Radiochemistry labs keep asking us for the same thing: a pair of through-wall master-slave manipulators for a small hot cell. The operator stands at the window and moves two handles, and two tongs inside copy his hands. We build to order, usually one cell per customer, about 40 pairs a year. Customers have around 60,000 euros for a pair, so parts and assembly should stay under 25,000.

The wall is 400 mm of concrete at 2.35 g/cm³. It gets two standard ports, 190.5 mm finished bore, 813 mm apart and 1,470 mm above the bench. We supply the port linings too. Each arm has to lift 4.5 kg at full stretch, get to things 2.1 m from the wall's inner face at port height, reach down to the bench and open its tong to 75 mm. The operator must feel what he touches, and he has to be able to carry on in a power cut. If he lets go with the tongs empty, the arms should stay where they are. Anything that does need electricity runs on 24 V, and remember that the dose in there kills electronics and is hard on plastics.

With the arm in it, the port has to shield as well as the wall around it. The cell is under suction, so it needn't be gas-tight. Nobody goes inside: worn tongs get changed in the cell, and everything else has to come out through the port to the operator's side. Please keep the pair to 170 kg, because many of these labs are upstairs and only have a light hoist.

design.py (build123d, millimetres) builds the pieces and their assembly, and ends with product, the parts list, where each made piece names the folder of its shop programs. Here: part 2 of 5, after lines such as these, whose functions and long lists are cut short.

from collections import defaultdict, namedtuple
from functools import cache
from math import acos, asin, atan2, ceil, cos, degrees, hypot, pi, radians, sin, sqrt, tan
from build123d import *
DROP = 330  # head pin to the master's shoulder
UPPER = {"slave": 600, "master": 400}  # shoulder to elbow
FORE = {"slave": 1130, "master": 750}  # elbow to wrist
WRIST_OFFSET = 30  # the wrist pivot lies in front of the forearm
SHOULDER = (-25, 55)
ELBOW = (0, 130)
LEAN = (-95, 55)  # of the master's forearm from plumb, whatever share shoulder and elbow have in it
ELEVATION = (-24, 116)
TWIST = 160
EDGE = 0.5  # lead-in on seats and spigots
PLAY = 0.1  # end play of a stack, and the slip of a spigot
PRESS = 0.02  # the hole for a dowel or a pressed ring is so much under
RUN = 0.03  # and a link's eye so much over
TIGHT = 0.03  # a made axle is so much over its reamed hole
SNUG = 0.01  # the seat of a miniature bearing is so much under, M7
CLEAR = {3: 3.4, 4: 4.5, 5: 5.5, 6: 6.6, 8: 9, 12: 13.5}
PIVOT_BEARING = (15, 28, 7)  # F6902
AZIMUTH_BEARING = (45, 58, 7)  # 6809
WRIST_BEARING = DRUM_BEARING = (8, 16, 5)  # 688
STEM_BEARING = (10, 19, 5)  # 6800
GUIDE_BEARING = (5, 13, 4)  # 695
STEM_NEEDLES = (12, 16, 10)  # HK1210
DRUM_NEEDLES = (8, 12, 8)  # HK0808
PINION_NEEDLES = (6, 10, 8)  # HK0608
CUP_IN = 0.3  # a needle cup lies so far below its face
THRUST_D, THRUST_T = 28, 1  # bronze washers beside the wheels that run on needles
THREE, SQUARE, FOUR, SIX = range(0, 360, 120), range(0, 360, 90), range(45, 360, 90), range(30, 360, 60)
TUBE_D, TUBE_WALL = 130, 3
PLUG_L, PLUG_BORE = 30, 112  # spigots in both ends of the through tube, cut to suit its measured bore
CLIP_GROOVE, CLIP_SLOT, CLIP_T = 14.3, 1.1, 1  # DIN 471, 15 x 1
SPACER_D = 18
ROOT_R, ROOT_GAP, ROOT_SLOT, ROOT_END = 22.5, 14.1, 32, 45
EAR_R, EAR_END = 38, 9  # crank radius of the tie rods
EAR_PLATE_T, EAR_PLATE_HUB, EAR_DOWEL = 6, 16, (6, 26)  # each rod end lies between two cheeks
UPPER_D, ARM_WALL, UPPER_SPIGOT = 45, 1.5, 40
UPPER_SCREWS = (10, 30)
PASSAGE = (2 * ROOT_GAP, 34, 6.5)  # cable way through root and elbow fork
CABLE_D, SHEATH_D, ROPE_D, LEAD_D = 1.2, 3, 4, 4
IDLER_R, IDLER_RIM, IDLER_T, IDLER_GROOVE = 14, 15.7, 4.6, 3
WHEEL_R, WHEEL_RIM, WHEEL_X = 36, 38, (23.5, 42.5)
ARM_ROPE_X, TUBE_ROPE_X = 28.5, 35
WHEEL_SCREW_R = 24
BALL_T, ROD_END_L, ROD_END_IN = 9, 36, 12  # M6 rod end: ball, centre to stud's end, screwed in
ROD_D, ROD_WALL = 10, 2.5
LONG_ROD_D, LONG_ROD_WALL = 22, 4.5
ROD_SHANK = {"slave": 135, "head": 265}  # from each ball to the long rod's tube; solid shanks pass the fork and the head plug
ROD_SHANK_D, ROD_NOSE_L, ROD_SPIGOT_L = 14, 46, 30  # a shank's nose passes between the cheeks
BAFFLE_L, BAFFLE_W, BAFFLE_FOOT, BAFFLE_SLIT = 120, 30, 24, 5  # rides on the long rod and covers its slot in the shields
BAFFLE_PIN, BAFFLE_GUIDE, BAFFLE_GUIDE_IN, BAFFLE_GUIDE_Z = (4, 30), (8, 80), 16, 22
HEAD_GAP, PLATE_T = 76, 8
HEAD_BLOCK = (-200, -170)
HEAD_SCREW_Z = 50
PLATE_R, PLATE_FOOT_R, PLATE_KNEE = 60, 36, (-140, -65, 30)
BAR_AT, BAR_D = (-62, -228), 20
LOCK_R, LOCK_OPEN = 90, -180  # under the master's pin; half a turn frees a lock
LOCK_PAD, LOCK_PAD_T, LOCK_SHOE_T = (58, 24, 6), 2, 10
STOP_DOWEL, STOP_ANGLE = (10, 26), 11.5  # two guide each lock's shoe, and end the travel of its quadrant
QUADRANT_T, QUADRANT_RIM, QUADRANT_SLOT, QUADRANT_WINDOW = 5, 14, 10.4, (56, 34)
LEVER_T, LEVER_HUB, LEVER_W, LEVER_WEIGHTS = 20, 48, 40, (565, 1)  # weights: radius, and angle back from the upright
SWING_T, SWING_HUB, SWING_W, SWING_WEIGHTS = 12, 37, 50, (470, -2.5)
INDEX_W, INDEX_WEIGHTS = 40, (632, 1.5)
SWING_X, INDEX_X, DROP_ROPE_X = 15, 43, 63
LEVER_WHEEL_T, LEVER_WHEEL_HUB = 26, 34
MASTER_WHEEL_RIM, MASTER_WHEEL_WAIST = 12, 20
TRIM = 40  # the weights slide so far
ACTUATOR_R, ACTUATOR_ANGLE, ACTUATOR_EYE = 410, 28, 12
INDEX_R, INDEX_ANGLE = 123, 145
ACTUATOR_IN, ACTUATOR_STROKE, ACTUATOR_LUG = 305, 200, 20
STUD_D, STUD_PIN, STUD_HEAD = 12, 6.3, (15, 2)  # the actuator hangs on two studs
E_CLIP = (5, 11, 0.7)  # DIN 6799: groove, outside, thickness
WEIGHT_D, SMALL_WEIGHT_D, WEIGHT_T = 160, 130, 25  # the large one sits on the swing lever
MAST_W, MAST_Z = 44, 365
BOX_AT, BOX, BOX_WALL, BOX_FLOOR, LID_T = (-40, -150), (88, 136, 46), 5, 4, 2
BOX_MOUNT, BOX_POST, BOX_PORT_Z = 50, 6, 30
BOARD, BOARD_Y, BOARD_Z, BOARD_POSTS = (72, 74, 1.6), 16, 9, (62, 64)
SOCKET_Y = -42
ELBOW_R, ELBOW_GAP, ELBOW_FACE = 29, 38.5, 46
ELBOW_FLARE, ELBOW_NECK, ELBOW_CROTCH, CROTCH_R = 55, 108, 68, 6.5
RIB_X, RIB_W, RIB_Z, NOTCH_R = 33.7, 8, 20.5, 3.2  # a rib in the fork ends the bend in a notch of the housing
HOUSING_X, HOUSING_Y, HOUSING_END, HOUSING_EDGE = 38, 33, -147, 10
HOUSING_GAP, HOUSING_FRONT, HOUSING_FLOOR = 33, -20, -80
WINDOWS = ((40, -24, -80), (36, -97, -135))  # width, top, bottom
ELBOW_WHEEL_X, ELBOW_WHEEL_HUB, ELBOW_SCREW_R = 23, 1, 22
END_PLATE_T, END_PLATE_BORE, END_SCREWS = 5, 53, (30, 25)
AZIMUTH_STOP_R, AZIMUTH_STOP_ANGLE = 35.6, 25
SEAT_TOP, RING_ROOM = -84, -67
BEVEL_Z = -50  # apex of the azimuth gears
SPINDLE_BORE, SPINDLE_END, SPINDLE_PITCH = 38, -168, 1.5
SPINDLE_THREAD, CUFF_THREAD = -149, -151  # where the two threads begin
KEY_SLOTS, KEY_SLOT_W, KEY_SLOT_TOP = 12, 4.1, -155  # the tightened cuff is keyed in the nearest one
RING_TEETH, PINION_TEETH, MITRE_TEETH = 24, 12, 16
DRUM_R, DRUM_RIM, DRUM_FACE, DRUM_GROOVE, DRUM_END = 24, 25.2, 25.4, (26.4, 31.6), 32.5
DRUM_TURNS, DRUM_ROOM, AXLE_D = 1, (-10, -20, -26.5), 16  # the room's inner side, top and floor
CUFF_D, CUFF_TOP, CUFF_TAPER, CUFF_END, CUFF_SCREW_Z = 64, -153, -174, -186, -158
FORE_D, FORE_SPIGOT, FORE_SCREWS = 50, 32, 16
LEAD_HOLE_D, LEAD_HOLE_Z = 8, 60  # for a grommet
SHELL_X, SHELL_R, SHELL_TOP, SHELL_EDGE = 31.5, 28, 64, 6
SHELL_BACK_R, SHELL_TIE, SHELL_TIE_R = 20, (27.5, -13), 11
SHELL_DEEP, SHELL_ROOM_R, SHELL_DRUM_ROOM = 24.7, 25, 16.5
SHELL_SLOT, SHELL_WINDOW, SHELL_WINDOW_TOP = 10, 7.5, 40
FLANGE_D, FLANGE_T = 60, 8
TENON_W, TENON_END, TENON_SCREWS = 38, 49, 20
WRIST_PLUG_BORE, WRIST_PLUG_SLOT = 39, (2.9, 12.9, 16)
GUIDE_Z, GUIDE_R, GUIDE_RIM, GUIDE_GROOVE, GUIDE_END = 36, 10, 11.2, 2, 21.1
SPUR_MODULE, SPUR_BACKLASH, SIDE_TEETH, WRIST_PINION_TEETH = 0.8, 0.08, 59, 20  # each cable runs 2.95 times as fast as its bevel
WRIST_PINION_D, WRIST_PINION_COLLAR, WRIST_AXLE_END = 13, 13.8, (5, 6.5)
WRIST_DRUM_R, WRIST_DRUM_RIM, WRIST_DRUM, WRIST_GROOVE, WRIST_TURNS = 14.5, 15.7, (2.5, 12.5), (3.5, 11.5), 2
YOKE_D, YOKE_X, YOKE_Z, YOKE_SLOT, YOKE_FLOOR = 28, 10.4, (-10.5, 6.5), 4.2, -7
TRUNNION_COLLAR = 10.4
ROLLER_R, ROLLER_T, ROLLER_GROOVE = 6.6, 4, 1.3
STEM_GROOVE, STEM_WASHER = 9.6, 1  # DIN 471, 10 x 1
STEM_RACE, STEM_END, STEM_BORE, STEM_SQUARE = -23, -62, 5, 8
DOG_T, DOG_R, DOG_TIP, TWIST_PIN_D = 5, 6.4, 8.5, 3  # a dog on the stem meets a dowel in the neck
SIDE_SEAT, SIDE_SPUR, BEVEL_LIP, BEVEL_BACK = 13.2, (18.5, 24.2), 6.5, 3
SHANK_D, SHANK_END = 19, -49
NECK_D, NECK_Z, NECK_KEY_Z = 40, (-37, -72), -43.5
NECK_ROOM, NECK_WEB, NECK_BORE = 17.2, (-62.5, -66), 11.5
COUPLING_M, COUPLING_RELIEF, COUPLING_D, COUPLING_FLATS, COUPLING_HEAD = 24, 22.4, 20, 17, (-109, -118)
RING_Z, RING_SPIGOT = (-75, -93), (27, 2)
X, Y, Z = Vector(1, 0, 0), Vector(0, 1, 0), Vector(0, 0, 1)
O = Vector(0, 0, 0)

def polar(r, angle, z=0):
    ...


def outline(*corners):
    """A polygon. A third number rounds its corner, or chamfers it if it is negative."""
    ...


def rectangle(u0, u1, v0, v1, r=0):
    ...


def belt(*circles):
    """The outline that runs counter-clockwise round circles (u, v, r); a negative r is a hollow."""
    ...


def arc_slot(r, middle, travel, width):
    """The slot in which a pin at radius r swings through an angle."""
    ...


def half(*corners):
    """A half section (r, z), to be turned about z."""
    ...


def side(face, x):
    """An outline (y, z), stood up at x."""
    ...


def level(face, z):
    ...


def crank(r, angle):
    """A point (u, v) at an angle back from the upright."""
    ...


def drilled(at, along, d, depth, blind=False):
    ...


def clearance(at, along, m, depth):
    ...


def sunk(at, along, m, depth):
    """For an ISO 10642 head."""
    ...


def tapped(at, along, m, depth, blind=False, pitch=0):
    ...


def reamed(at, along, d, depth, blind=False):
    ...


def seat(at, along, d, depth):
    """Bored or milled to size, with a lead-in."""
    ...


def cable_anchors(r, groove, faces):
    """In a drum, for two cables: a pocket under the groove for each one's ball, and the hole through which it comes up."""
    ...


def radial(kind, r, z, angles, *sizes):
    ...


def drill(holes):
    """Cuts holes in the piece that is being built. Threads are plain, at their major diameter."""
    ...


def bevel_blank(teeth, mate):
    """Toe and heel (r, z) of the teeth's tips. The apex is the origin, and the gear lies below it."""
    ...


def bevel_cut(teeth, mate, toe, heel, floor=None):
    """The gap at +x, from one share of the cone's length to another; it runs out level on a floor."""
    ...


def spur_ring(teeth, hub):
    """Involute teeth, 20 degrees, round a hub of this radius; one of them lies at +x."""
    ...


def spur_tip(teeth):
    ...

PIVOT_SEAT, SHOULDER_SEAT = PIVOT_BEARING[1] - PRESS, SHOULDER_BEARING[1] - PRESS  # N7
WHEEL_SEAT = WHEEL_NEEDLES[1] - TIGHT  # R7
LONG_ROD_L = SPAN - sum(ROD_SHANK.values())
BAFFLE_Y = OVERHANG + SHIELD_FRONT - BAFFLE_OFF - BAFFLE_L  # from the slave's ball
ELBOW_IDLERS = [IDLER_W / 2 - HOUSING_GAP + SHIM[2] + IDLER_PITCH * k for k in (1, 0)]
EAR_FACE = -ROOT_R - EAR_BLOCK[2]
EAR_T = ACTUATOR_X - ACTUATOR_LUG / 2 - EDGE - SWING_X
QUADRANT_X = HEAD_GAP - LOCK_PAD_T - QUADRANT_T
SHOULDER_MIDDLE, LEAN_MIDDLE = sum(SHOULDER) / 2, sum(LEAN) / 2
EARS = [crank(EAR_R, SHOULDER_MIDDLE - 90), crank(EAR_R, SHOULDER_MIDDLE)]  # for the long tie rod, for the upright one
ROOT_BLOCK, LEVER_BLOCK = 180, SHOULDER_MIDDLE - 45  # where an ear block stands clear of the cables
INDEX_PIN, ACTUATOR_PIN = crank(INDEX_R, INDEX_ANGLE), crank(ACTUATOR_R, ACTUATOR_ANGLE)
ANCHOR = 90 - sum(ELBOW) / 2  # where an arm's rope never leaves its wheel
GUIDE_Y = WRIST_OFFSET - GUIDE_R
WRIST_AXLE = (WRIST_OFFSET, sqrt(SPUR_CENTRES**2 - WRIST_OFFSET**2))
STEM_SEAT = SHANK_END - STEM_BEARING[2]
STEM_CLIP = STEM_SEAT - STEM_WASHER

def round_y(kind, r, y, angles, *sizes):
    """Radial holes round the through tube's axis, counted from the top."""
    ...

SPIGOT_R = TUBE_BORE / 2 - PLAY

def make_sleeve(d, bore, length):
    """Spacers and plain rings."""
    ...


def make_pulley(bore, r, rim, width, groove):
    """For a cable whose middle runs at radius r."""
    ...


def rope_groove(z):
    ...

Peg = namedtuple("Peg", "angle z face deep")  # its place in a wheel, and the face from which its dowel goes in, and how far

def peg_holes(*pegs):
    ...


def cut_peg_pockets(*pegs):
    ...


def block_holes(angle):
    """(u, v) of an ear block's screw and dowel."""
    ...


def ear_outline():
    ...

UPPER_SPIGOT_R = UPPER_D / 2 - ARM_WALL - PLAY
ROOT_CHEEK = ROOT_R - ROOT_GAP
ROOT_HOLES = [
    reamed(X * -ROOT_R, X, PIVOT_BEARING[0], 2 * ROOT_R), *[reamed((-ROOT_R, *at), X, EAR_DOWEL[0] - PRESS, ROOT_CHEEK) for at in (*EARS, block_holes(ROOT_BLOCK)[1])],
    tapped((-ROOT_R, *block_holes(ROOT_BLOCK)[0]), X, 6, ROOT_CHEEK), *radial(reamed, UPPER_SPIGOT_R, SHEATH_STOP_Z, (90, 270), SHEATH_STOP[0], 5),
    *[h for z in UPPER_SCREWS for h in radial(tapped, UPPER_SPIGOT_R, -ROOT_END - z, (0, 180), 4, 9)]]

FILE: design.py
@cache
def make_root():
    end = -ROOT_END - UPPER_SPIGOT
    with BuildPart() as root:
        extrude(side(outline((-ROOT_R, -ROOT_END), (ROOT_R, -ROOT_END), (ROOT_R, ROOT_R, ROOT_R), (-ROOT_R, ROOT_R, ROOT_R)), 0), ROOT_R, both=True)
        extrude(side(belt((ROOT_R, -ROOT_END, 0), (0, 0, ROOT_R), (*EARS[1], EAR_END), (*EARS[0], EAR_END), (-ROOT_R - 12, -16, -12), (-ROOT_R, -ROOT_END, 0)), -ROOT_R), ROOT_CHEEK)
        revolve(half((0, -ROOT_END), (UPPER_SPIGOT_R, -ROOT_END), (UPPER_SPIGOT_R, end, -EDGE), (0, end)), Axis.Z)
        extrude(side(rectangle(-ROOT_END, ROOT_END, -ROOT_SLOT, ROOT_END), 0), ROOT_GAP, both=True, mode=Mode.SUBTRACT)
        with BuildSketch(Plane.XY.offset(end)):
            RectangleRounded(*PASSAGE)
        extrude(amount=1 - end - ROOT_SLOT, mode=Mode.SUBTRACT)
        drill(ROOT_HOLES)
    return root.part


def upper_tube_length(arm):
    return UPPER[arm] - ROOT_END - ELBOW_NECK


def upper_tube_holes(arm):
    return [h for z in (*UPPER_SCREWS, *[upper_tube_length(arm) - z for z in UPPER_SCREWS]) for h in radial(clearance, UPPER_D / 2, z, (0, 180), 4, 3)]


@cache
def make_upper_tube(arm):
    with BuildPart() as tube:
        with BuildSketch():
            Circle(UPPER_D / 2)
            Circle(UPPER_D / 2 - ARM_WALL, mode=Mode.SUBTRACT)
        extrude(amount=upper_tube_length(arm))
        drill(upper_tube_holes(arm))
    return tube.part


def tie_rod_length(centres):
    return centres - 2 * (ROD_END_L - ROD_END_IN)


def tie_rod_holes(centres):
    return [tapped(Z * z, way, 6, ROD_END_IN + 6, True) for z, way in ((0, Z), (tie_rod_length(centres), -Z))]


@cache
def make_tie_rod(centres):
    with BuildPart() as rod:
        with BuildSketch():
            Circle(ROD_D / 2)
            Circle(ROD_D / 2 - ROD_WALL, mode=Mode.SUBTRACT)
        extrude(amount=tie_rod_length(centres))
        drill(tie_rod_holes(centres))
    return rod.part


LONG_ROD_HOLES = radial(reamed, LONG_ROD_D / 2, BAFFLE_Y + BAFFLE_L / 2 - ROD_SHANK["slave"], (0,), BAFFLE_PIN[0] - PRESS, LONG_ROD_D)


@cache
def make_long_tie_rod():
    """A strut whenever the operator bears down on a blocked slave. A shank is TIG welded into each end, and the whole is straightened."""
    with BuildPart() as tube:
        with BuildSketch():
            Circle(LONG_ROD_D / 2)
            Circle(LONG_ROD_D / 2 - LONG_ROD_WALL, mode=Mode.SUBTRACT)
        extrude(amount=LONG_ROD_L)
        drill(LONG_ROD_HOLES)
    return tube.part


ROD_SHANK_HOLES = [tapped(O, Z, 6, ROD_END_IN + 6, True)]


def rod_shank_length(end):
    return ROD_SHANK[end] - (ROD_END_L - ROD_END_IN)


@cache
def make_rod_shank(end):
    nose, r, spigot, shoulder = ROD_D / 2, ROD_SHANK_D / 2, LONG_ROD_D / 2 - LONG_ROD_WALL - PLAY, rod_shank_length(end)
    with BuildPart() as shank:
        revolve(half((0, 0), (nose, 0, -0.3), (nose, ROD_NOSE_L), (r, ROD_NOSE_L + r - nose), (r, shoulder), (spigot, shoulder),
                     (spigot, shoulder + ROD_SPIGOT_L, -1), (0, shoulder + ROD_SPIGOT_L)), Axis.Z)
        drill(ROD_SHANK_HOLES)
    return shank.part


# ================================================================ head
HEAD_SCREW_Y = sum(HEAD_BLOCK) / 2
HEAD_PLUG_HOLES = [
    seat(Y * HEAD_BLOCK[1], -Y, PLUG_BORE, HEAD_BLOCK[1] - HEAD_BLOCK[0] + PLUG_L), *round_y(tapped, SPIGOT_R, HEAD_BLOCK[0] - PLUG_L / 2, SIX, 5, 8),
    *[tapped((s * HEAD_GAP, HEAD_SCREW_Y, z), X * -s, 8, 24, True) for s in (1, -1) for z in (HEAD_SCREW_Z, -HEAD_SCREW_Z)]]


@cache
def make_head_plug():
    end = HEAD_BLOCK[0] - PLUG_L
    with BuildPart() as plug:
        extrude(side(rectangle(*HEAD_BLOCK, -TUBE_D / 2, TUBE_D / 2), 0), HEAD_GAP, both=True)
        revolve(outline((0, HEAD_BLOCK[0]), (SPIGOT_R, HEAD_BLOCK[0]), (SPIGOT_R, end, -EDGE), (0, end)), Axis.Y)
        drill(HEAD_PLUG_HOLES)
    return plug.part


LOCK_AT = (0, -DROP - LOCK_R)
STOP_PINS = [tuple(polar(LOCK_R, 270 + s * STOP_ANGLE) + Y * LOCK_R)[:2] for s in (1, -1)]  # from the lock's screw
PLATE_SCREWS = [(HEAD_SCREW_Y, HEAD_SCREW_Z), (HEAD_SCREW_Y, -HEAD_SCREW_Z), BAR_AT]
HEAD_PLATE_HOLES = [
    *[seat((0, v, PLATE_T), -Z, SHOULDER_SEAT, PLATE_T) for v in (0, -DROP)], *[clearance((*at, PLATE_T), -Z, 8, PLATE_T) for at in (*PLATE_SCREWS, LOCK_AT)],
    *[reamed((u, LOCK_AT[1] + v, PLATE_T), -Z, STOP_DOWEL[0] - PRESS, PLATE_T) for u, v in STOP_PINS],
    *[tapped((BOX_AT[0], BOX_AT[1] + s * BOX_MOUNT, PLATE_T), -Z, 4, PLATE_T) for s in (1, -1)]]


@cache
def make_head_plate():
    front, top, corner = HEAD_BLOCK[0], TUBE_D / 2, 4
    u, v, knee = PLATE_KNEE
    with BuildPart() as plate:
        extrude(belt((0, 0, PLATE_R), (front + corner, top - corner, corner), (front + corner, corner - top, corner), (u - knee, v - knee, -knee), (*LOCK_AT, PLATE_FOOT_R)), PLATE_T)
        drill(HEAD_PLATE_HOLES)
    return plate.part


CROSS_BAR_HOLES = [tapped(Z * s * HEAD_GAP, Z * -s, 8, 24, True) for s in (1, -1)]


@cache
def make_cross_bar():
    with BuildPart() as bar:
        Cylinder(BAR_D / 2, 2 * HEAD_GAP)
        chamfer(bar.edges().filter_by(GeomType.CIRCLE), EDGE)
        drill(CROSS_BAR_HOLES)
    return bar.part


def lock_holes(thickness, screw):
    return [screw(Z * thickness, -Z, 8, thickness), *[drilled((*at, thickness), -Z, STOP_DOWEL[0] + PLAY, thickness) for at in STOP_PINS]]


LOCK_PAD_HOLES, LOCK_SHOE_HOLES = lock_holes(LOCK_PAD_T, clearance), lock_holes(LOCK_SHOE_T, tapped)


@cache
def make_lock_pad():
    with BuildPart() as pad:
        with BuildSketch():
            RectangleRounded(*LOCK_PAD)
        extrude(amount=LOCK_PAD_T)
        drill(LOCK_PAD_HOLES)
    return pad.part


@cache
def make_lock_shoe():
    """The knob draws it against quadrant, pad and head plate, so that no bearing feels the clamp."""
    with BuildPart() as shoe:
        with BuildSketch():
            RectangleRounded(*LOCK_PAD)
        extrude(amount=LOCK_SHOE_T)
        drill(LOCK_SHOE_HOLES)
    return shoe.part


def quadrant(span, hub):
    """Adds the slotted plate of an axis that turns through a span; the ends of the slot meet the lock's two dowels."""
    middle, travel = 270 - sum(span) / 2, span[1] - span[0] + 2 * STOP_ANGLE - degrees((QUADRANT_SLOT - STOP_DOWEL[0]) / LOCK_R)
    ends, windows = [(*tuple(polar(LOCK_R, middle + s * travel / 2))[:2], QUADRANT_RIM) for s in (-1, 1)], round(travel / 90)
    extrude(belt((0, 0, hub), ends[0], (0, 0, LOCK_R + QUADRANT_RIM - PLAY), ends[1]), QUADRANT_T)
    extrude(arc_slot(LOCK_R, middle, travel, QUADRANT_SLOT), QUADRANT_T, mode=Mode.SUBTRACT)
    for k in range(windows):
        extrude(arc_slot(QUADRANT_WINDOW[0], middle + travel * ((k + 0.5) / windows - 0.5), travel / windows - 50, QUADRANT_WINDOW[1]), QUADRANT_T, mode=Mode.SUBTRACT)


SHOULDER_QUADRANT_SCREWS = [sunk((*at, 0), Z, 6, QUADRANT_T) for at in (*EARS, block_holes(ROOT_BLOCK)[0])]


@cache
def make_shoulder_quadrant():
    with BuildPart() as plate:
        quadrant([angle - 90 for angle in SHOULDER], EAR_R + EAR_END)
        drill([*SHOULDER_QUADRANT_SCREWS, drilled(O, Z, SPACER_D + 1, QUADRANT_T)])
    return plate.part


def wheel_screws(z, way, depth):
    return [sunk(polar(WHEEL_SCREW_R, a, z), way, 5, depth) for a in FOUR]


ELBOW_QUADRANT_SCREWS = wheel_screws(QUADRANT_T, -Z, QUADRANT_T)


@cache
def make_elbow_quadrant():
    with BuildPart() as plate:
        quadrant(LEAN, WHEEL_SCREW_R + 10)
        drill([*ELBOW_QUADRANT_SCREWS, drilled(O, Z, THRUST_D + 1, QUADRANT_T)])
    return plate.part


HUB_T = QUADRANT_X + EAR_FACE
QUADRANT_HUB_HOLES = [
    reamed(Z * HUB_T, -Z, PIVOT_BEARING[0], HUB_T), clearance((*block_holes(ROOT_BLOCK)[0], HUB_T), -Z, 6, HUB_T),
    *[reamed((*at, HUB_T), -Z, EAR_DOWEL[0] + RUN, EAR_PLATE_T + 1, True) for at in (EARS[1], block_holes(ROOT_BLOCK)[1])], *[tapped((*at, 0), Z, 6, 14, True) for at in EARS]]


@cache
def make_quadrant_hub():
    """On the master's root it takes the ear plate's place."""
    with BuildPart() as hub:
        extrude(ear_outline(), HUB_T)
        drill(QUADRANT_HUB_HOLES)
    return hub.part


MASTER_WHEEL_T = QUADRANT_X - WHEEL_X[0]
MASTER_WHEEL_PEGS = [Peg(ANCHOR, ARM_ROPE_X - WHEEL_X[0], 0, MASTER_WHEEL_RIM), Peg(270 - LEAN_MIDDLE, DROP_ROPE_X - WHEEL_X[0], MASTER_WHEEL_T, MASTER_WHEEL_RIM)]
MASTER_WHEEL_HOLES = [*[tapped(polar(WHEEL_SCREW_R, a, MASTER_WHEEL_T), -Z, 5, MASTER_WHEEL_RIM) for a in FOUR], *peg_holes(*MASTER_WHEEL_PEGS)]


@cache
def make_master_wheel():
    bore, near, far = WHEEL_SEAT / 2, MASTER_WHEEL_RIM, MASTER_WHEEL_T - MASTER_WHEEL_RIM
    with BuildPart() as wheel:
        revolve(half((bore, 0, -EDGE), (WHEEL_RIM, 0), *rope_groove(MASTER_WHEEL_PEGS[0].z), (WHEEL_RIM, near), (MASTER_WHEEL_WAIST, near), (MASTER_WHEEL_WAIST, far),
                     (WHEEL_RIM, far), *rope_groove(MASTER_WHEEL_PEGS[1].z), (WHEEL_RIM, MASTER_WHEEL_T), (bore, MASTER_WHEEL_T, -EDGE)), Axis.Z)
        cut_peg_pockets(*MASTER_WHEEL_PEGS)
        drill(MASTER_WHEEL_HOLES)
    return wheel.part


LEVER_WHEEL_PEG = Peg(-LEAN_MIDDLE, TUBE_ROPE_X - SWING_X, LEVER_WHEEL_T, LEVER_WHEEL_T - SWING_T)
LEVER_WHEEL_HOLES = [*[tapped(polar(WHEEL_SCREW_R, a, LEVER_WHEEL_T), -Z, 5, LEVER_WHEEL_T - SWING_T) for a in FOUR], *peg_holes(LEVER_WHEEL_PEG)]


@cache
def make_lever_wheel():
    """Its hub carries the swing lever or the index lever."""
    bore, hub = WHEEL_SEAT / 2, (LEVER_WHEEL_HUB - PLAY) / 2
    with BuildPart() as wheel:
        revolve(half((bore, 0, -EDGE), (hub, 0, -EDGE), (hub, SWING_T), (WHEEL_RIM, SWING_T), *rope_groove(LEVER_WHEEL_PEG.z), (WHEEL_RIM, LEVER_WHEEL_T), (bore, LEVER_WHEEL_T, -EDGE)), Axis.Z)
        cut_peg_pockets(LEVER_WHEEL_PEG)
        drill(LEVER_WHEEL_HOLES)
    return wheel.part


def trim_slot(at, angle=0, r=CLEAR[12] / 2 + 0.5):
    """The weights' bolt slides in it."""
    return belt((*crank(at - TRIM / 2, angle), r), (*crank(at + TRIM / 2, angle), r))


def lever_end(weights, r):
    return (*crank(weights[0] + TRIM / 2, weights[1]), r)


SHOULDER_LEVER_HOLES = [
    reamed(Z * LEVER_T, -Z, PIVOT_BEARING[0], LEVER_T), tapped((*block_holes(LEVER_BLOCK)[0], LEVER_T), -Z, 6, 14, True),
    *[reamed((*at, LEVER_T), -Z, EAR_DOWEL[0] - PRESS, LEVER_T) for at in (*EARS, block_holes(LEVER_BLOCK)[1])]]


@cache
def make_shoulder_lever():
    w, neck = LEVER_W / 2, 3
    root = sqrt((LEVER_HUB + neck) ** 2 - (w + neck) ** 2) + 0.1
    pad, hollow, low = LEVER_T + 8, 40, LEVER_WEIGHTS[0] - TRIM / 2
    narrow = low - sqrt((pad + hollow) ** 2 - (w + hollow) ** 2) - 0.1
    with BuildPart() as lever:
        extrude(Rot(0, 0, -LEVER_WEIGHTS[1]) * belt((0, 0, LEVER_HUB), (w + neck, root, -neck), (w + hollow, narrow, -hollow), (0, low, pad), (0, low + TRIM, pad), (0, low, pad),
                                                    (-w - hollow, narrow, -hollow), (-w - neck, root, -neck)), LEVER_T)
        extrude(trim_slot(*LEVER_WEIGHTS), LEVER_T, mode=Mode.SUBTRACT)
        drill(SHOULDER_LEVER_HOLES)
    return lever.part


LEVER_SCREWS = wheel_screws(0, Z, SWING_T)
LEVER_SEAT = seat(Z * SWING_T, -Z, LEVER_WHEEL_HUB, SWING_T)
SWING_LEVER_HOLES = [*LEVER_SCREWS, LEVER_SEAT, reamed((*ACTUATOR_PIN, EAR_T), -Z, STUD_D, EAR_T)]
SWING_HOLLOW, LUG_ROOM, BOLT_ROOM = (32, 384, -30), 34, 16


@cache
def make_swing_lever():
    """Its weight balances the slave's forearm."""
    with BuildPart() as lever:
        extrude(belt((0, 0, SWING_HUB), SWING_HOLLOW, (*ACTUATOR_PIN, ACTUATOR_EYE), lever_end(SWING_WEIGHTS, SWING_W / 2)), SWING_T)
        extrude(trim_slot(*SWING_WEIGHTS), SWING_T, mode=Mode.SUBTRACT)
        extrude(level(trim_slot(*SWING_WEIGHTS, BOLT_ROOM), EAR_T), SWING_T, mode=Mode.SUBTRACT)  # the bolt's head passes the index lever's
        with BuildSketch(Plane.XY.offset(EAR_T)):  # room for the actuator's lug
            with Locations(ACTUATOR_PIN):
                Circle(LUG_ROOM)
        extrude(amount=SWING_T, mode=Mode.SUBTRACT)
        drill(SWING_LEVER_HOLES)
    return lever.part


STUD_RECESS = seat((*INDEX_PIN, SWING_T), -Z, STUD_HEAD[0] + 1, SWING_T - EAR_T)
INDEX_HOLLOW = (*crank(SWING_HUB + 60 + PLAY, INDEX_ANGLE / 2), -60)
INDEX_LEVER_HOLES = [LEVER_SEAT, *LEVER_SCREWS, reamed((*INDEX_PIN, SWING_T), -Z, STUD_D, SWING_T)]


@cache
def make_index_lever():
    """Its weight balances the master's forearm, however far the slave's is indexed."""
    with BuildPart() as lever:
        extrude(belt((0, 0, SWING_HUB), (*INDEX_PIN, ACTUATOR_EYE), INDEX_HOLLOW, lever_end(INDEX_WEIGHTS, INDEX_W / 2)), SWING_T)
        extrude(trim_slot(*INDEX_WEIGHTS), SWING_T, mode=Mode.SUBTRACT)
        drill([*INDEX_LEVER_HOLES, STUD_RECESS])
    return lever.part


STUD_GROOVE = [EAR_T + EDGE + ACTUATOR_LUG + PLAY + width for width in (0, E_CLIP[2] + 0.05)]


@cache
def make_actuator_stud():
    """Driven into its lever up to the head, and out again with a drift."""
    head, shank, pin, groove, end = STUD_HEAD[0] / 2, (STUD_D + TIGHT) / 2, STUD_PIN / 2, E_CLIP[0] / 2, STUD_GROOVE[1] + 1.5
    with BuildPart() as stud:
        revolve(half((0, -STUD_HEAD[1]), (head, -STUD_HEAD[1]), (head, 0), (shank, 0), (shank, EAR_T, -0.4), (pin, EAR_T, EDGE), (pin, STUD_GROOVE[0]),
                     (groove, STUD_GROOVE[0]), (groove, STUD_GROOVE[1]), (pin, STUD_GROOVE[1]), (pin, end, -0.3), (0, end)), Axis.Z)
    return stud.part


WEIGHT_HOLES = [clearance(Z * WEIGHT_T, -Z, 12, WEIGHT_T)]


@cache
def make_weight(d=WEIGHT_D):
    with BuildPart() as weight:
        revolve(half((0, 0), (d / 2, 0, -2), (d / 2, WEIGHT_T, -2), (0, WEIGHT_T)), Axis.Z)
        drill(WEIGHT_HOLES)
    return weight.part


MAST_HOLES = [clearance((*at, PLATE_T), -Z, 8, PLATE_T) for at in PLATE_SCREWS[:2]]


@cache
def make_mast():
    w = MAST_W / 2
    front, back, top, foot = HEAD_SCREW_Y - w, HEAD_SCREW_Y + w, MAST_Z + TRIM / 2 + w, -TUBE_D / 2
    with BuildPart() as mast:
        extrude(outline((front, foot, 4), (back, foot, 4), (back, MAST_Z - TRIM / 2 - w, 40), (w, MAST_Z - TRIM / 2 - w, w), (w, top, w), (front, top, 60)), PLATE_T)
        extrude(trim_slot(MAST_Z), PLATE_T, mode=Mode.SUBTRACT)
        drill(MAST_HOLES)
    return mast.part


def corners(w, h):
    return [(s * w / 2, t * h / 2) for s in (1, -1) for t in (1, -1)]


LID_SCREWS = corners(BOX[0] - 2 * BOX_POST, BOX[1] - 2 * BOX_POST)
BOARD_SCREWS = [(u, v + BOARD_Y) for u, v in corners(*BOARD_POSTS)]
BOX_MOUNTS = [clearance((0, s * BOX_MOUNT, BOX_FLOOR), -Z, 4, BOX_FLOOR) for s in (1, -1)]
BOX_GLANDS = [tapped((-16, s * BOX[1] / 2, BOX_PORT_Z), Y * -s, 12, BOX_WALL, pitch=1.5) for s in (1, -1)]  # actuator, handle
BOX_SOCKET = tapped((BOX[0] / 2, SOCKET_Y, BOX_PORT_Z), -X, 8, BOX_WALL, pitch=1)
BOX_HOLES = [*BOX_MOUNTS, *BOX_GLANDS, BOX_SOCKET, *[tapped((*at, BOX[2]), -Z, 3, 8, True) for at in LID_SCREWS], *[tapped((*at, BOARD_Z), -Z, 3, 5.5, True) for at in BOARD_SCREWS]]

@cache
def make_box():
    u, v, post = BOX[0] / 2 - BOX_WALL, BOX[1] / 2 - BOX_WALL, BOX_POST
    quarter = [(u, v - 2 * post, 5.5), (u - 2 * post, v, 5.5)]
    with BuildPart() as box:
        with BuildSketch():
            RectangleRounded(*BOX[:2], BOX_POST)
        extrude(amount=BOX[2])
        room = outline(*quarter, *[(-a, b, r) for a, b, r in quarter[::-1]], *[(-a, -b, r) for a, b, r in quarter], *[(a, -b, r) for a, b, r in quarter[::-1]])
        extrude(level(room, BOX[2]), BOARD_Z - BOX[2], mode=Mode.SUBTRACT)
        with BuildSketch(Plane.XY.offset(BOX_FLOOR)):  # leaves two ledges for the board
            RectangleRounded(BOARD_POSTS[0] - 8, 2 * v, 5.5)
        extrude(amount=BOARD_Z - BOX_FLOOR, mode=Mode.SUBTRACT)
        drill(BOX_HOLES)
    return box.part


LID_HOLES = [clearance((*at, LID_T), -Z, 3, LID_T) for at in LID_SCREWS]


@cache
def make_lid():
    with BuildPart() as lid:
        with BuildSketch():
            RectangleRounded(*BOX[:2], BOX_POST)
        extrude(amount=LID_T)
        drill(LID_HOLES)
    return lid.part


@cache
def make_board():
    with BuildPart() as board:
        with BuildSketch():
            Rectangle(*BOARD[:2])
            with Locations(*corners(*BOARD_POSTS)):
                Circle(3.2 / 2, mode=Mode.SUBTRACT)
        extrude(amount=BOARD[2])
    return board.part


# ================================================================ elbow
ELBOW_FORK_HOLES = [
    *[seat(X * s * ELBOW_FACE, X * -s, PIVOT_SEAT, ELBOW_FACE - ELBOW_GAP) for s in (1, -1)],
    *[h for z in UPPER_SCREWS for h in radial(tapped, UPPER_SPIGOT_R, ELBOW_NECK + z, (0, 180), 4, 9)],
    *[drilled((sum(ELBOW_IDLERS) / 2, s * IDLER_R, ELBOW_CROTCH), Z, 9, ELBOW_NECK - ELBOW_CROTCH) for s in (1, -1)]]  # for the azimuth cables


def elbow_fork_blank():
    r, end = UPPER_D / 2, ELBOW_NECK + UPPER_SPIGOT
    waist = ELBOW_NECK - 7
    return half((0, -ELBOW_R - 1), (ELBOW_FLARE, -ELBOW_R - 1), (ELBOW_FLARE, waist - ELBOW_FLARE + r, 20), (r, waist, 15), (r, ELBOW_NECK),
                (UPPER_SPIGOT_R, ELBOW_NECK), (UPPER_SPIGOT_R, end, -1), (0, end))


@cache
def make_elbow_fork():
    r, end = UPPER_D / 2 + 1, ELBOW_NECK + UPPER_SPIGOT
    gap = lambda left: outline((-left, -ELBOW_FLARE), (ELBOW_GAP, -ELBOW_FLARE), (ELBOW_GAP, ELBOW_CROTCH, CROTCH_R), (-left, ELBOW_CROTCH, CROTCH_R))
    with BuildPart() as fork:
        revolve(elbow_fork_blank(), Axis.Z)
        extrude(side(belt((0, 0, ELBOW_R), (r, ELBOW_NECK, 0), (r, end + 1, 0), (-r, end + 1, 0), (-r, ELBOW_NECK, 0)), 0), ELBOW_FACE, both=True, mode=Mode.INTERSECT)
        extrude(side(rectangle(-ELBOW_FLARE, ELBOW_FLARE, -ELBOW_FLARE, RIB_Z), 0), ELBOW_GAP, both=True, mode=Mode.SUBTRACT)
        extrude(Plane.XZ * gap(RIB_X), RIB_W / 2, both=True, mode=Mode.SUBTRACT)
        for s in (1, -1):
            extrude(Plane.XZ.offset(s * RIB_W / 2) * gap(ELBOW_GAP), s * ELBOW_FLARE, mode=Mode.SUBTRACT)
        with BuildSketch(Plane.XY.offset(ELBOW_CROTCH)):
            RectangleRounded(*PASSAGE)
        extrude(amount=end - ELBOW_CROTCH, mode=Mode.SUBTRACT)
        drill(ELBOW_FORK_HOLES)
    return fork.part


HOUSING_WALL = HOUSING_X - HOUSING_GAP
AZIMUTH_STOP = polar(AZIMUTH_STOP_R, AZIMUTH_STOP_ANGLE)
HOUSING_SCREWS = [sunk((HOUSING_X, *tuple(polar(ELBOW_SCREW_R, a))[:2]), -X, 5, HOUSING_WALL) for a in FOUR]
HOUSING_HOLES = [
    *HOUSING_SCREWS, reamed(X * -HOUSING_X, X, PIVOT_BEARING[0], 2 * HOUSING_X), reamed((-HOUSING_X, 0, BEVEL_Z), X, AXLE_D, HOUSING_WALL),
    seat(Z * HOUSING_END, Z, AZIMUTH_BEARING[1], SEAT_TOP - HOUSING_END),
    *[tapped((*at, HOUSING_END), Z, 4, 9, True) for at in corners(2 * END_SCREWS[0], 2 * END_SCREWS[1])], reamed(AZIMUTH_STOP + Z * HOUSING_END, Z, 4 - PRESS, 6, True)]


def housing_outline():
    return outline((-HOUSING_Y, HOUSING_END), (HOUSING_Y, HOUSING_END), (HOUSING_Y, HOUSING_Y, HOUSING_Y), (-HOUSING_Y, HOUSING_Y, HOUSING_Y))


def stop_notch():
    """The fork's rib lies on its two flanks at the ends of the elbow's range."""
    straight, bent, far = 90 - ELBOW[0], 90 - ELBOW[1], 2 * HOUSING_Y
    flank = lambda angle, s, along, r: (*tuple(polar(along, angle) + polar(RIB_W / 2 - r, angle + 90 * s))[:2], r)
    return belt(flank(straight, 1, far, 0), flank(straight, 1, RIB_Z, NOTCH_R), (0, 0, NOTCH_R + PLAY - RIB_Z), flank(bent, -1, RIB_Z, NOTCH_R), flank(bent, -1, far, 0), (far, far, 0))


def drum_room():
    return Plane.XZ.offset(-HOUSING_FRONT) * rectangle(-HOUSING_GAP, DRUM_ROOM[0], HOUSING_FLOOR, DRUM_ROOM[1], 6)


@cache
def make_housing():
    front = Plane.XZ.offset(-HOUSING_FRONT)
    with BuildPart() as housing:
        extrude(side(housing_outline(), 0), HOUSING_X, both=True)
        fillet([e for e in housing.edges() if abs(e.center().X) > HOUSING_X - 1 and e.center().Z > HOUSING_END + 1], HOUSING_EDGE)
        extrude(front * rectangle(-HOUSING_GAP, HOUSING_GAP, HOUSING_FLOOR, 2 * HOUSING_Y, 6), HOUSING_FRONT - HOUSING_Y, mode=Mode.SUBTRACT)
        extrude(front * rectangle(ELBOW_WHEEL_X - 1, HOUSING_GAP, -WHEEL_RIM - 2, 2 * HOUSING_Y, 3.4), HOUSING_Y, mode=Mode.SUBTRACT)  # the rope wheel looks out
        extrude(drum_room(), HOUSING_FRONT - DRUM_ROOM[2], mode=Mode.SUBTRACT)
        for width, top, bottom in WINDOWS:
            extrude(front * rectangle(-width / 2, width / 2, bottom, top, 6), HOUSING_Y, mode=Mode.SUBTRACT)
        with BuildSketch(Plane.XY.offset(SEAT_TOP)):
            Circle(END_PLATE_BORE / 2)
        extrude(amount=RING_ROOM - SEAT_TOP, mode=Mode.SUBTRACT)  # room for the bevel ring
        extrude(side(stop_notch(), -HOUSING_X), HOUSING_WALL, mode=Mode.SUBTRACT)
        drill(HOUSING_HOLES)
    return housing.part


ELBOW_WHEEL_T = HOUSING_GAP - ELBOW_WHEEL_X
ELBOW_WHEEL_PEG = Peg(ANCHOR + 180, ARM_ROPE_X - ELBOW_WHEEL_X, 0, ELBOW_WHEEL_T)
ELBOW_WHEEL_HOLES = [*[tapped(polar(ELBOW_SCREW_R, a, ELBOW_WHEEL_T), -Z, 5, ELBOW_WHEEL_T) for a in FOUR], *peg_holes(ELBOW_WHEEL_PEG)]


@cache
def make_elbow_wheel():
    bore, hub = PIVOT_BEARING[0] / 2, SPACER_D / 2
    with BuildPart() as wheel:
        revolve(half((bore, -ELBOW_WHEEL_HUB, -0.3), (hub, -ELBOW_WHEEL_HUB), (hub, 0), (WHEEL_RIM, 0), *rope_groove(ELBOW_WHEEL_PEG.z), (WHEEL_RIM, ELBOW_WHEEL_T), (bore, ELBOW_WHEEL_T, -0.3)), Axis.Z)
        cut_peg_pockets(ELBOW_WHEEL_PEG)
        drill(ELBOW_WHEEL_HOLES)
    return wheel.part


END_PLATE_SCREWS = [sunk((*at, 0), Z, 4, END_PLATE_T) for at in corners(2 * END_SCREWS[0], 2 * END_SCREWS[1])]
END_PLATE_HOLES = [*END_PLATE_SCREWS, drilled(AZIMUTH_STOP, Z, 4.1, END_PLATE_T)]


@cache
def make_end_plate():
    with BuildPart() as plate:
        with BuildSketch():
            RectangleRounded(2 * HOUSING_X, 2 * HOUSING_Y, HOUSING_EDGE)
            Circle(END_PLATE_BORE / 2, mode=Mode.SUBTRACT)
        extrude(amount=END_PLATE_T)
        drill(END_PLATE_HOLES)
    return plate.part


AZIMUTH_SPAN = SEAT_TOP - HOUSING_END - 2 * AZIMUTH_BEARING[2]


def make_bearing_spacer():
    return make_sleeve(AZIMUTH_BEARING[1] - PLAY, END_PLATE_BORE, AZIMUTH_SPAN)


def make_spindle_spacer():
    return make_sleeve(AZIMUTH_BEARING[0] + 4, AZIMUTH_BEARING[0] + PLAY, AZIMUTH_SPAN)


KEY_ANGLE = AZIMUTH_STOP_ANGLE + 180
RING_CUT, PINION_CUT, MITRE_CUT, SIDE_CUT = (0.62, 1.25), (0.62, 1.25, -DRUM_FACE), (0.56, 1.2), (0.56, 1.25, -SIDE_SPUR[0])


def spindle_blank():
    """The apex of its bevel ring is the origin."""
    toe, heel = bevel_blank(RING_TEETH, PINION_TEETH)
    bore, r, shoulder, end = SPINDLE_BORE / 2, AZIMUTH_BEARING[0] / 2, SEAT_TOP - BEVEL_Z, SPINDLE_END - BEVEL_Z
    return half((bore, toe[1]), toe, heel, (heel[0], shoulder), (r, shoulder), (r, end, -1), (bore, end, -EDGE))


@cache
def make_spindle():
    with BuildPart() as spindle:
        revolve(spindle_blank(), Axis.Z)
        with PolarLocations(0, RING_TEETH):
            add(bevel_cut(RING_TEETH, PINION_TEETH, *RING_CUT), mode=Mode.SUBTRACT)
        with BuildSketch(Plane.XY.offset(SPINDLE_END - BEVEL_Z)):
            with PolarLocations(SPINDLE_BORE / 2, KEY_SLOTS, KEY_ANGLE):
                Rectangle(10, KEY_SLOT_W)
        extrude(amount=KEY_SLOT_TOP - SPINDLE_END, mode=Mode.SUBTRACT)
    return spindle.part


DRUM_HOLES = cable_anchors(DRUM_R, DRUM_GROOVE, (DRUM_FACE, DRUM_END))
DRUM_SEAT, DRUM_TOE = DRUM_END - DRUM_BEARING[2], -bevel_blank(PINION_TEETH, RING_TEETH)[0][1]


def drum_blank():
    toe, heel = bevel_blank(PINION_TEETH, RING_TEETH)
    floor, bore, cup = DRUM_R - CABLE_D / 2, (DRUM_BEARING[1] - SNUG) / 2, (DRUM_NEEDLES[1] - SNUG) / 2
    return half((cup, toe[1], -0.3), toe, heel, (heel[0], -DRUM_FACE), (DRUM_RIM, -DRUM_FACE), (DRUM_RIM, -DRUM_GROOVE[0]), (floor, -DRUM_GROOVE[0]), (floor, -DRUM_GROOVE[1]),
                (DRUM_RIM, -DRUM_GROOVE[1]), (DRUM_RIM, -DRUM_END), (bore, -DRUM_END, -0.3), (bore, -DRUM_SEAT), (cup, -DRUM_SEAT))


@cache
def make_drum():
    with BuildPart() as drum:
        revolve(drum_blank(), Axis.Z)
        with PolarLocations(0, PINION_TEETH):
            add(bevel_cut(PINION_TEETH, RING_TEETH, *PINION_CUT), mode=Mode.SUBTRACT)
        drill(DRUM_HOLES)
    return drum.part


AXLE_JOURNAL = DRUM_BEARING[0]  # h5


@cache
def make_drum_axle():
    shank, collar, r, step, end = (AXLE_D + TIGHT) / 2, DRUM_BEARING[0] / 2 + 1, AXLE_JOURNAL / 2, HOUSING_GAP - DRUM_END, HOUSING_GAP - DRUM_TOE
    with BuildPart() as axle:
        revolve(half((0, -HOUSING_WALL), (shank, -HOUSING_WALL, -0.4), (shank, 0), (collar, 0), (collar, step), (r, step), (r, end, -0.3), (0, end)), Axis.Z)
    return axle.part


FORE_SPIGOT_R = FORE_D / 2 - ARM_WALL - PLAY
CUFF_KEY = radial(tapped, CUFF_D / 2, CUFF_SCREW_Z, [KEY_ANGLE], 4, 10)
CUFF_HOLES = CUFF_KEY + radial(tapped, FORE_SPIGOT_R, CUFF_END - FORE_SCREWS, FOUR, 4, 6)
CUFF_RELIEF = (SPINDLE_END - 1, SPINDLE_END - 5)


@cache
def make_cuff():
    thread, bore, nose, end = AZIMUTH_BEARING[0] / 2, SPINDLE_BORE / 2, 24.5, CUFF_END - FORE_SPIGOT
    with BuildPart() as cuff:
        revolve(half((thread, CUFF_THREAD), (thread + PLAY, CUFF_THREAD), (thread + PLAY, HOUSING_END), (nose, HOUSING_END), (nose, CUFF_TOP), (CUFF_D / 2, CUFF_TOP, -EDGE), (CUFF_D / 2, CUFF_TAPER), (FORE_D / 2 + 2, CUFF_END),
                     (FORE_SPIGOT_R, CUFF_END), (FORE_SPIGOT_R, end, -1), (bore, end, -1), (bore, CUFF_RELIEF[1]), (thread + PLAY, CUFF_RELIEF[1]),
                     (thread + PLAY, CUFF_RELIEF[0]), (thread, CUFF_RELIEF[0])), Axis.Z)
        drill(CUFF_HOLES)
    return cuff.part


def fore_tube_length(arm):
    return FORE[arm] + CUFF_END - SHELL_TOP - FLANGE_T


def fore_tube_holes(arm):
    screws = [h for z, angles in ((FORE_SCREWS, SQUARE), (fore_tube_length(arm) - FORE_SCREWS, FOUR)) for h in radial(clearance, FORE_D / 2, z, angles, 4, 3)]
    return screws + radial(drilled, FORE_D / 2, LEAD_HOLE_Z, [90] if arm == "master" else [], LEAD_HOLE_D, 3)


@cache
def make_fore_tube(arm):
    with BuildPart() as tube:
        with BuildSketch():
            Circle(FORE_D / 2)
            Circle(FORE_D / 2 - ARM_WALL, mode=Mode.SUBTRACT)
        extrude(amount=fore_tube_length(arm))
        drill(fore_tube_holes(arm))
    return tube.part


# ================================================================ wrist
PLUG_TOP = SHELL_TOP + FLANGE_T + FORE_SPIGOT
TENON_Z = (SHELL_TOP + TENON_END) / 2
WRIST_PLUG_FLOOR = SHELL_TOP + 2
WRIST_PLUG_HOLES = [
    drilled(Z * WRIST_PLUG_FLOOR, -Z, SHEATH_D + 0.2, 10, True), drilled(Z * TENON_END, Z, 2, 8),  # the sheath ends here, and the grip cable goes on
    *[tapped((s * SHELL_DEEP, t * TENON_SCREWS / 2, TENON_Z), X * -s, 4, SHELL_DEEP - WRIST_PLUG_SLOT[1]) for s in (1, -1) for t in (1, -1)],
    *radial(tapped, FORE_SPIGOT_R, SHELL_TOP + FLANGE_T + FORE_SCREWS, SQUARE, 4, 5)]


def wrist_plug_blank():
    r, top, bore = FLANGE_D / 2, SHELL_TOP + FLANGE_T, WRIST_PLUG_BORE / 2
    return half((0, TENON_END), (r, TENON_END), (r, top, -3), (FORE_SPIGOT_R, top), (FORE_SPIGOT_R, PLUG_TOP, -1), (bore, PLUG_TOP, -EDGE), (bore, WRIST_PLUG_FLOOR), (0, WRIST_PLUG_FLOOR))


def wrist_plug_slots():
    near, far, wide = WRIST_PLUG_SLOT
    return [rectangle(s * near, s * far, -wide, wide, 3.1) for s in (1, -1)]


@cache
def make_wrist_plug():
    with BuildPart() as plug:
        revolve(wrist_plug_blank(), Axis.Z)
        with BuildSketch(Plane.XY.offset(TENON_END)):
            Circle(FLANGE_D)
            Rectangle(2 * SHELL_DEEP, TENON_W - PLAY, mode=Mode.SUBTRACT)
        extrude(amount=SHELL_TOP - TENON_END, mode=Mode.SUBTRACT)
        for slot in wrist_plug_slots():
            extrude(level(slot, TENON_END), WRIST_PLUG_FLOOR - TENON_END, mode=Mode.SUBTRACT)
        drill(WRIST_PLUG_HOLES)
    return plug.part


def shell_screws(s):
    return [sunk((s * SHELL_X, WRIST_OFFSET + t * TENON_SCREWS / 2, TENON_Z), X * -s, 4, SHELL_X - SHELL_DEEP) for t in (1, -1)]


def shell_holes(s):
    tie = [seat((SHELL_X, *SHELL_TIE), -X, 8, 4.5), clearance((0, *SHELL_TIE), X, 4, SHELL_X - 4.5)] if s > 0 else [tapped((0, *SHELL_TIE), -X, 4, 15, True)]
    axle = reamed((s * SHELL_DEEP, *WRIST_AXLE), X * s, WRIST_AXLE_END[0], SHELL_X - SHELL_DEEP)
    return [*shell_screws(s), *tie, axle, seat(X * s * SHELL_DEEP, X * s, WRIST_BEARING[1] - SNUG, WRIST_BEARING[2]),
            reamed((s * GUIDE_END, GUIDE_Y, GUIDE_Z), X * s, GUIDE_BEARING[0] + RUN, 4.5, True)]


def shell_outline():
    return belt((0, 0, SHELL_R), (*SHELL_TIE, SHELL_TIE_R), (*WRIST_AXLE, SHELL_BACK_R), (WRIST_OFFSET + SHELL_R, SHELL_TOP, 0), (WRIST_OFFSET - SHELL_R, SHELL_TOP, 0))


@cache
def make_shell(s):
    """s is 1 for the right half and -1 for the left, its mirror image."""
    front, back, top = WRIST_OFFSET - TENON_W / 2, WRIST_OFFSET + TENON_W / 2, SHELL_TOP + 1
    room = belt((0, 0, SHELL_ROOM_R), (*SHELL_TIE, -5), (*WRIST_AXLE, SHELL_DRUM_ROOM), (back - 3.5, TENON_END, 3.5), (back, top, 0),
                (front, top, 0), (front - 3, TENON_END + 2, -3), (2, TENON_END - 6, 5))
    low, high = 270 - ELEVATION[0], 270 - ELEVATION[1]  # the shank stops on the two ends of the slot
    low_stop, high_stop = polar(SHANK_D / 2, low + 90), polar(sqrt((SHANK_D / 2) ** 2 - SHELL_WINDOW**2), high - 90)
    slot = outline(*[tuple(p)[:2] for p in (O, low_stop, low_stop + polar(45, low), polar(60, 225), high_stop + polar(45, high), high_stop)])
    with BuildPart() as shell:
        extrude(side(shell_outline(), 0), SHELL_X)
        fillet([e for e in shell.edges().group_by(Axis.X)[-1] if e.center().Z < SHELL_TOP - 1], SHELL_EDGE)
        extrude(side(room, 0), SHELL_DEEP, mode=Mode.SUBTRACT)
        extrude(side(slot, 0), SHELL_SLOT, mode=Mode.SUBTRACT)
        extrude(side(rectangle(-SHELL_R - 5, 0, 0, SHELL_WINDOW_TOP), 0), SHELL_WINDOW, mode=Mode.SUBTRACT)
        with BuildSketch(Plane.YZ.offset(SHELL_DEEP)):
            with Locations((GUIDE_Y, GUIDE_Z)):
                Circle(4)
        extrude(amount=GUIDE_END - SHELL_DEEP)  # boss for the guide pulley's pin
        with BuildSketch(Plane.YZ.offset(SHELL_DEEP)):
            Circle(WRIST_BEARING[1] / 2 - 2)
        extrude(amount=WRIST_BEARING[2] + 0.4, mode=Mode.SUBTRACT)  # clears the bearing's inner ring
        if s < 0:
            mirror(about=Plane.YZ, mode=Mode.REPLACE)
        drill(shell_holes(s))
    return shell.part


def make_guide_pulley():
    return make_pulley(GUIDE_BEARING[1] - SNUG, GUIDE_R, GUIDE_RIM, GUIDE_BEARING[2] - 0.4, GUIDE_GROOVE)


def make_roller():
    return make_pulley(2 + RUN, ROLLER_R, ROLLER_R - PLAY, ROLLER_T, ROLLER_GROOVE)


YOKE_HOLES = [reamed(X * YOKE_X, -X, WRIST_BEARING[0], 2 * YOKE_X), *[reamed((YOKE_X, s * ROLLER_R, 0), -X, 2 - PRESS, 2 * YOKE_X) for s in (1, -1)]]


def yoke_blank():
    race, r, bore, groove = STEM_NEEDLES[0] / 2, STEM_BEARING[0] / 2, STEM_BORE / 2, STEM_GROOVE / 2
    return half((bore, YOKE_Z[1]), (YOKE_D / 2, YOKE_Z[1], -2.5), (YOKE_D / 2, YOKE_Z[0]), (race, YOKE_Z[0]), (race, STEM_RACE), (race - PLAY, STEM_RACE), (race - PLAY, SHANK_END),
                (r, SHANK_END), (r, STEM_CLIP), (groove, STEM_CLIP), (groove, STEM_CLIP - CLIP_SLOT), (r, STEM_CLIP - CLIP_SLOT), (r, STEM_END, -0.3), (bore, STEM_END))


@cache
def make_yoke():
    with BuildPart() as yoke:
        revolve(yoke_blank(), Axis.Z)
        extrude(side(rectangle(-YOKE_D, YOKE_D, STEM_END - 1, YOKE_D), 0), YOKE_X, both=True, mode=Mode.INTERSECT)
        extrude(side(rectangle(-YOKE_D, YOKE_D, YOKE_FLOOR, YOKE_D), 0), YOKE_SLOT / 2, both=True, mode=Mode.SUBTRACT)
        with BuildSketch(Plane.XY.offset(STEM_END)):
            Circle(STEM_BEARING[0])
            Rectangle(STEM_SQUARE, STEM_SQUARE, mode=Mode.SUBTRACT)
        extrude(amount=DOG_T, mode=Mode.SUBTRACT)
        drill(YOKE_HOLES)
    return yoke.part


def make_stem_spacer():
    return make_sleeve(STEM_BEARING[0] + 2, STEM_BEARING[0] + PLAY, STEM_WASHER - PLAY / 2)


DOG_HOLE = (STEM_SQUARE + 2 * PLAY, STEM_SQUARE + 2 * PLAY, 1.4)


@cache
def make_twist_dog():
    """Each flank of its tooth lies along the neck's dowel at one end of the twist."""
    lean, fillet_r = 180 - TWIST, 0.4
    flank = lambda s, r, off: tuple(polar(sqrt(r**2 - off**2), 90 + s * lean) + polar(off, 90 + s * (lean - 90)))[:2]
    root = lambda s: (*flank(s, DOG_R + fillet_r + 0.01, TWIST_PIN_D / 2 - fillet_r), -fillet_r)
    tip = lambda s: (*flank(s, DOG_TIP - fillet_r - PLAY, TWIST_PIN_D / 2 + fillet_r), fillet_r)
    with BuildPart() as dog:
        extrude(belt((0, 0, DOG_R), root(-1), tip(-1), tip(1), root(1)), DOG_T)
        with BuildSketch():
            RectangleRounded(*DOG_HOLE)
        extrude(amount=DOG_T, mode=Mode.SUBTRACT)
    return dog.part


@cache
def make_trunnion():
    r, tight, collar = WRIST_BEARING[0] / 2, (WRIST_BEARING[0] + TIGHT) / 2, TRUNNION_COLLAR / 2
    pressed, step, end = YOKE_X - YOKE_SLOT / 2 - EDGE, SIDE_SEAT - YOKE_X, SHELL_DEEP + WRIST_BEARING[2] - YOKE_X
    with BuildPart() as trunnion:
        revolve(half((0, -pressed), (tight, -pressed, -0.4), (tight, 0), (collar, 0), (collar, step), (r, step), (r, end, -0.3), (0, end)), Axis.Z)
    return trunnion.part


def make_trunnion_spacer():
    return make_sleeve(TRUNNION_COLLAR, WRIST_BEARING[0] + PLAY, SHELL_DEEP - SIDE_SEAT - 2 * WRIST_BEARING[2] - PLAY)


def side_bevel_blank(rim):
    toe, heel = bevel_blank(MITRE_TEETH, MITRE_TEETH)
    bore, lip, (near, far) = (WRIST_BEARING[1] - SNUG) / 2, BEVEL_LIP, SIDE_SPUR
    return half((lip, toe[1]), toe, heel, (heel[0], -near), (rim, -near), (rim, -far), (bore, -far, -0.3), (bore, -SIDE_SEAT), (lip, -SIDE_SEAT))


@cache
def make_side_bevel():
    """A mitre gear, with the spur gear that its pinion drives."""
    hub = spur_tip(SIDE_TEETH) - 3
    with BuildPart() as bevel:
        revolve(side_bevel_blank(hub), Axis.Z)
        with PolarLocations(0, MITRE_TEETH):
            add(bevel_cut(MITRE_TEETH, MITRE_TEETH, *SIDE_CUT), mode=Mode.SUBTRACT)
        extrude(level(spur_ring(SIDE_TEETH, hub), -SIDE_SPUR[1]), SIDE_SPUR[1] - SIDE_SPUR[0])
    return bevel.part


PINION_Z = (PLAY - SHELL_DEEP, -PLAY)
PINION_SEAT, PINION_BORE = WRIST_PINION_D + TIGHT, PINION_NEEDLES[1] - SNUG


def wrist_pinion_blank(rim):
    bore, r, collar, (near, far) = PINION_BORE / 2, PINION_SEAT / 2, WRIST_PINION_COLLAR / 2, SIDE_SPUR
    teeth = [(collar, -near), (rim, -near), (rim, -far), (collar, -far)] * (rim > collar)
    return half((bore, PINION_Z[1], -0.3), (r, PINION_Z[1], -0.4), (r, -WRIST_DRUM[1]), (collar, -WRIST_DRUM[1]), *teeth, (collar, PINION_Z[0]), (bore, PINION_Z[0], -0.3))


@cache
def make_wrist_pinion():
    hub = WRIST_PINION_COLLAR / 2
    with BuildPart() as pinion:
        revolve(wrist_pinion_blank(hub), Axis.Z)
        extrude(level(spur_ring(WRIST_PINION_TEETH, hub), -SIDE_SPUR[1]), SIDE_SPUR[1] - SIDE_SPUR[0])
    return pinion.part


WRIST_DRUM_HOLES = cable_anchors(WRIST_DRUM_R, WRIST_GROOVE, WRIST_DRUM)


@cache
def make_wrist_drum():
    bore, floor, rim = WRIST_PINION_D / 2, WRIST_DRUM_R - CABLE_D / 2, WRIST_DRUM_RIM
    with BuildPart() as drum:
        revolve(half((bore, -WRIST_DRUM[0]), (rim, -WRIST_DRUM[0]), (rim, -WRIST_GROOVE[0]), (floor, -WRIST_GROOVE[0]), (floor, -WRIST_GROOVE[1]), (rim, -WRIST_GROOVE[1]),
                     (rim, -WRIST_DRUM[1]), (bore, -WRIST_DRUM[1], -0.2)), Axis.Z)
        drill(WRIST_DRUM_HOLES)
    return drum.part


AXLE_STEP = SHELL_DEEP - PLAY / 2


@cache
def make_wrist_axle():
    """The needles of both pinions run on it."""
    r, pin, end = PINION_NEEDLES[0] / 2, (WRIST_AXLE_END[0] - PRESS) / 2, AXLE_STEP + WRIST_AXLE_END[1]
    with BuildPart() as axle:
        revolve(half((0, -end), (pin, -end, -0.3), (pin, -AXLE_STEP), (r, -AXLE_STEP), (r, AXLE_STEP), (pin, AXLE_STEP), (pin, end, -0.3), (0, end)), Axis.Z)
    return axle.part


OUTPUT_BEVEL_HOLES = radial(drilled, SHANK_D / 2, NECK_KEY_Z, (0, 180), 4.1, 1.2, True)  # dimples for the neck's set screws
STEM_CUP = bevel_blank(MITRE_TEETH, MITRE_TEETH)[0][1] - CUP_IN - STEM_NEEDLES[2]


def output_bevel_blank():
    toe, heel = bevel_blank(MITRE_TEETH, MITRE_TEETH)
    bore, land, back, r, relief = (STEM_NEEDLES[1] - SNUG) / 2, BEVEL_LIP, BEVEL_BACK, (SHANK_D - RUN) / 2, NECK_ROOM / 2 - EDGE
    return half((bore, toe[1], -0.3), toe, heel, (heel[0] - back, heel[1] - back), (r, heel[1] - back), (r, SHANK_END, -0.3), (relief, SHANK_END), (relief, SHANK_END + EDGE),
                (land, SHANK_END + EDGE), (land, STEM_CUP), (bore, STEM_CUP))


@cache
def make_output_bevel():
    with BuildPart() as bevel:
        revolve(output_bevel_blank(), Axis.Z)
        with PolarLocations(0, MITRE_TEETH):
            add(bevel_cut(MITRE_TEETH, MITRE_TEETH, *MITRE_CUT), mode=Mode.SUBTRACT)
        drill(OUTPUT_BEVEL_HOLES)
    return bevel.part


NECK_KEYS = radial(tapped, NECK_D / 2, NECK_KEY_Z, (0, 180), 4, 11)
TWIST_PIN_Z = STEM_END + DOG_T / 2
NECK_HOLES = [*NECK_KEYS, reamed((0, -NECK_D / 2, TWIST_PIN_Z), Y, TWIST_PIN_D - PRESS, (NECK_D - NECK_ROOM) / 2 + EDGE)]
COUPLING_THREAD = (RING_Z[0], RING_Z[1] + 1)


def neck_blank():
    r, shank, room, thread, relief, spigot, end = NECK_D / 2, SHANK_D / 2, NECK_ROOM / 2, COUPLING_M / 2, COUPLING_RELIEF / 2, COUPLING_D / 2, COUPLING_HEAD[1]
    return half((shank, NECK_Z[0], -EDGE), (r, NECK_Z[0], -3), (r, NECK_Z[1], -1), (relief, NECK_Z[1]), (relief, COUPLING_THREAD[0]), (thread, COUPLING_THREAD[0]),
                (thread, COUPLING_THREAD[1], -0.7), (spigot, COUPLING_THREAD[1]), (spigot, end, -EDGE), (NECK_BORE / 2, end, -EDGE), (NECK_BORE / 2, NECK_WEB[1]),
                (STEM_BORE / 2, NECK_WEB[1]), (STEM_BORE / 2, NECK_WEB[0]), (room, NECK_WEB[0]), (room, STEM_SEAT), (shank, STEM_SEAT))


@cache
def make_neck():
    with BuildPart() as neck:
        revolve(neck_blank(), Axis.Z)
        for s in (1, -1):  # the flats that the tong grips
            extrude(side(rectangle(-COUPLING_D, COUPLING_D, COUPLING_HEAD[0], COUPLING_THREAD[1]), s * COUPLING_FLATS / 2), s * 2, mode=Mode.SUBTRACT)
        drill(NECK_HOLES)
    return neck.part


RING_L = RING_Z[0] - RING_Z[1]
LOCK_RING_HOLES = radial(drilled, NECK_D / 2, RING_L / 2, (0, 180), 4, 4, True)  # for a pin spanner


@cache
def make_lock_ring():
    bore, spigot, deep = COUPLING_M / 2, RING_SPIGOT[0] / 2, RING_SPIGOT[1]
    with BuildPart() as ring:
        revolve(half((bore, -deep), (spigot, -deep, -0.4), (spigot, 0), (NECK_D / 2, 0, -1), (NECK_D / 2, RING_L, -1), (bore, RING_L)), Axis.Z)
        drill(LOCK_RING_HOLES)
    return ring.part
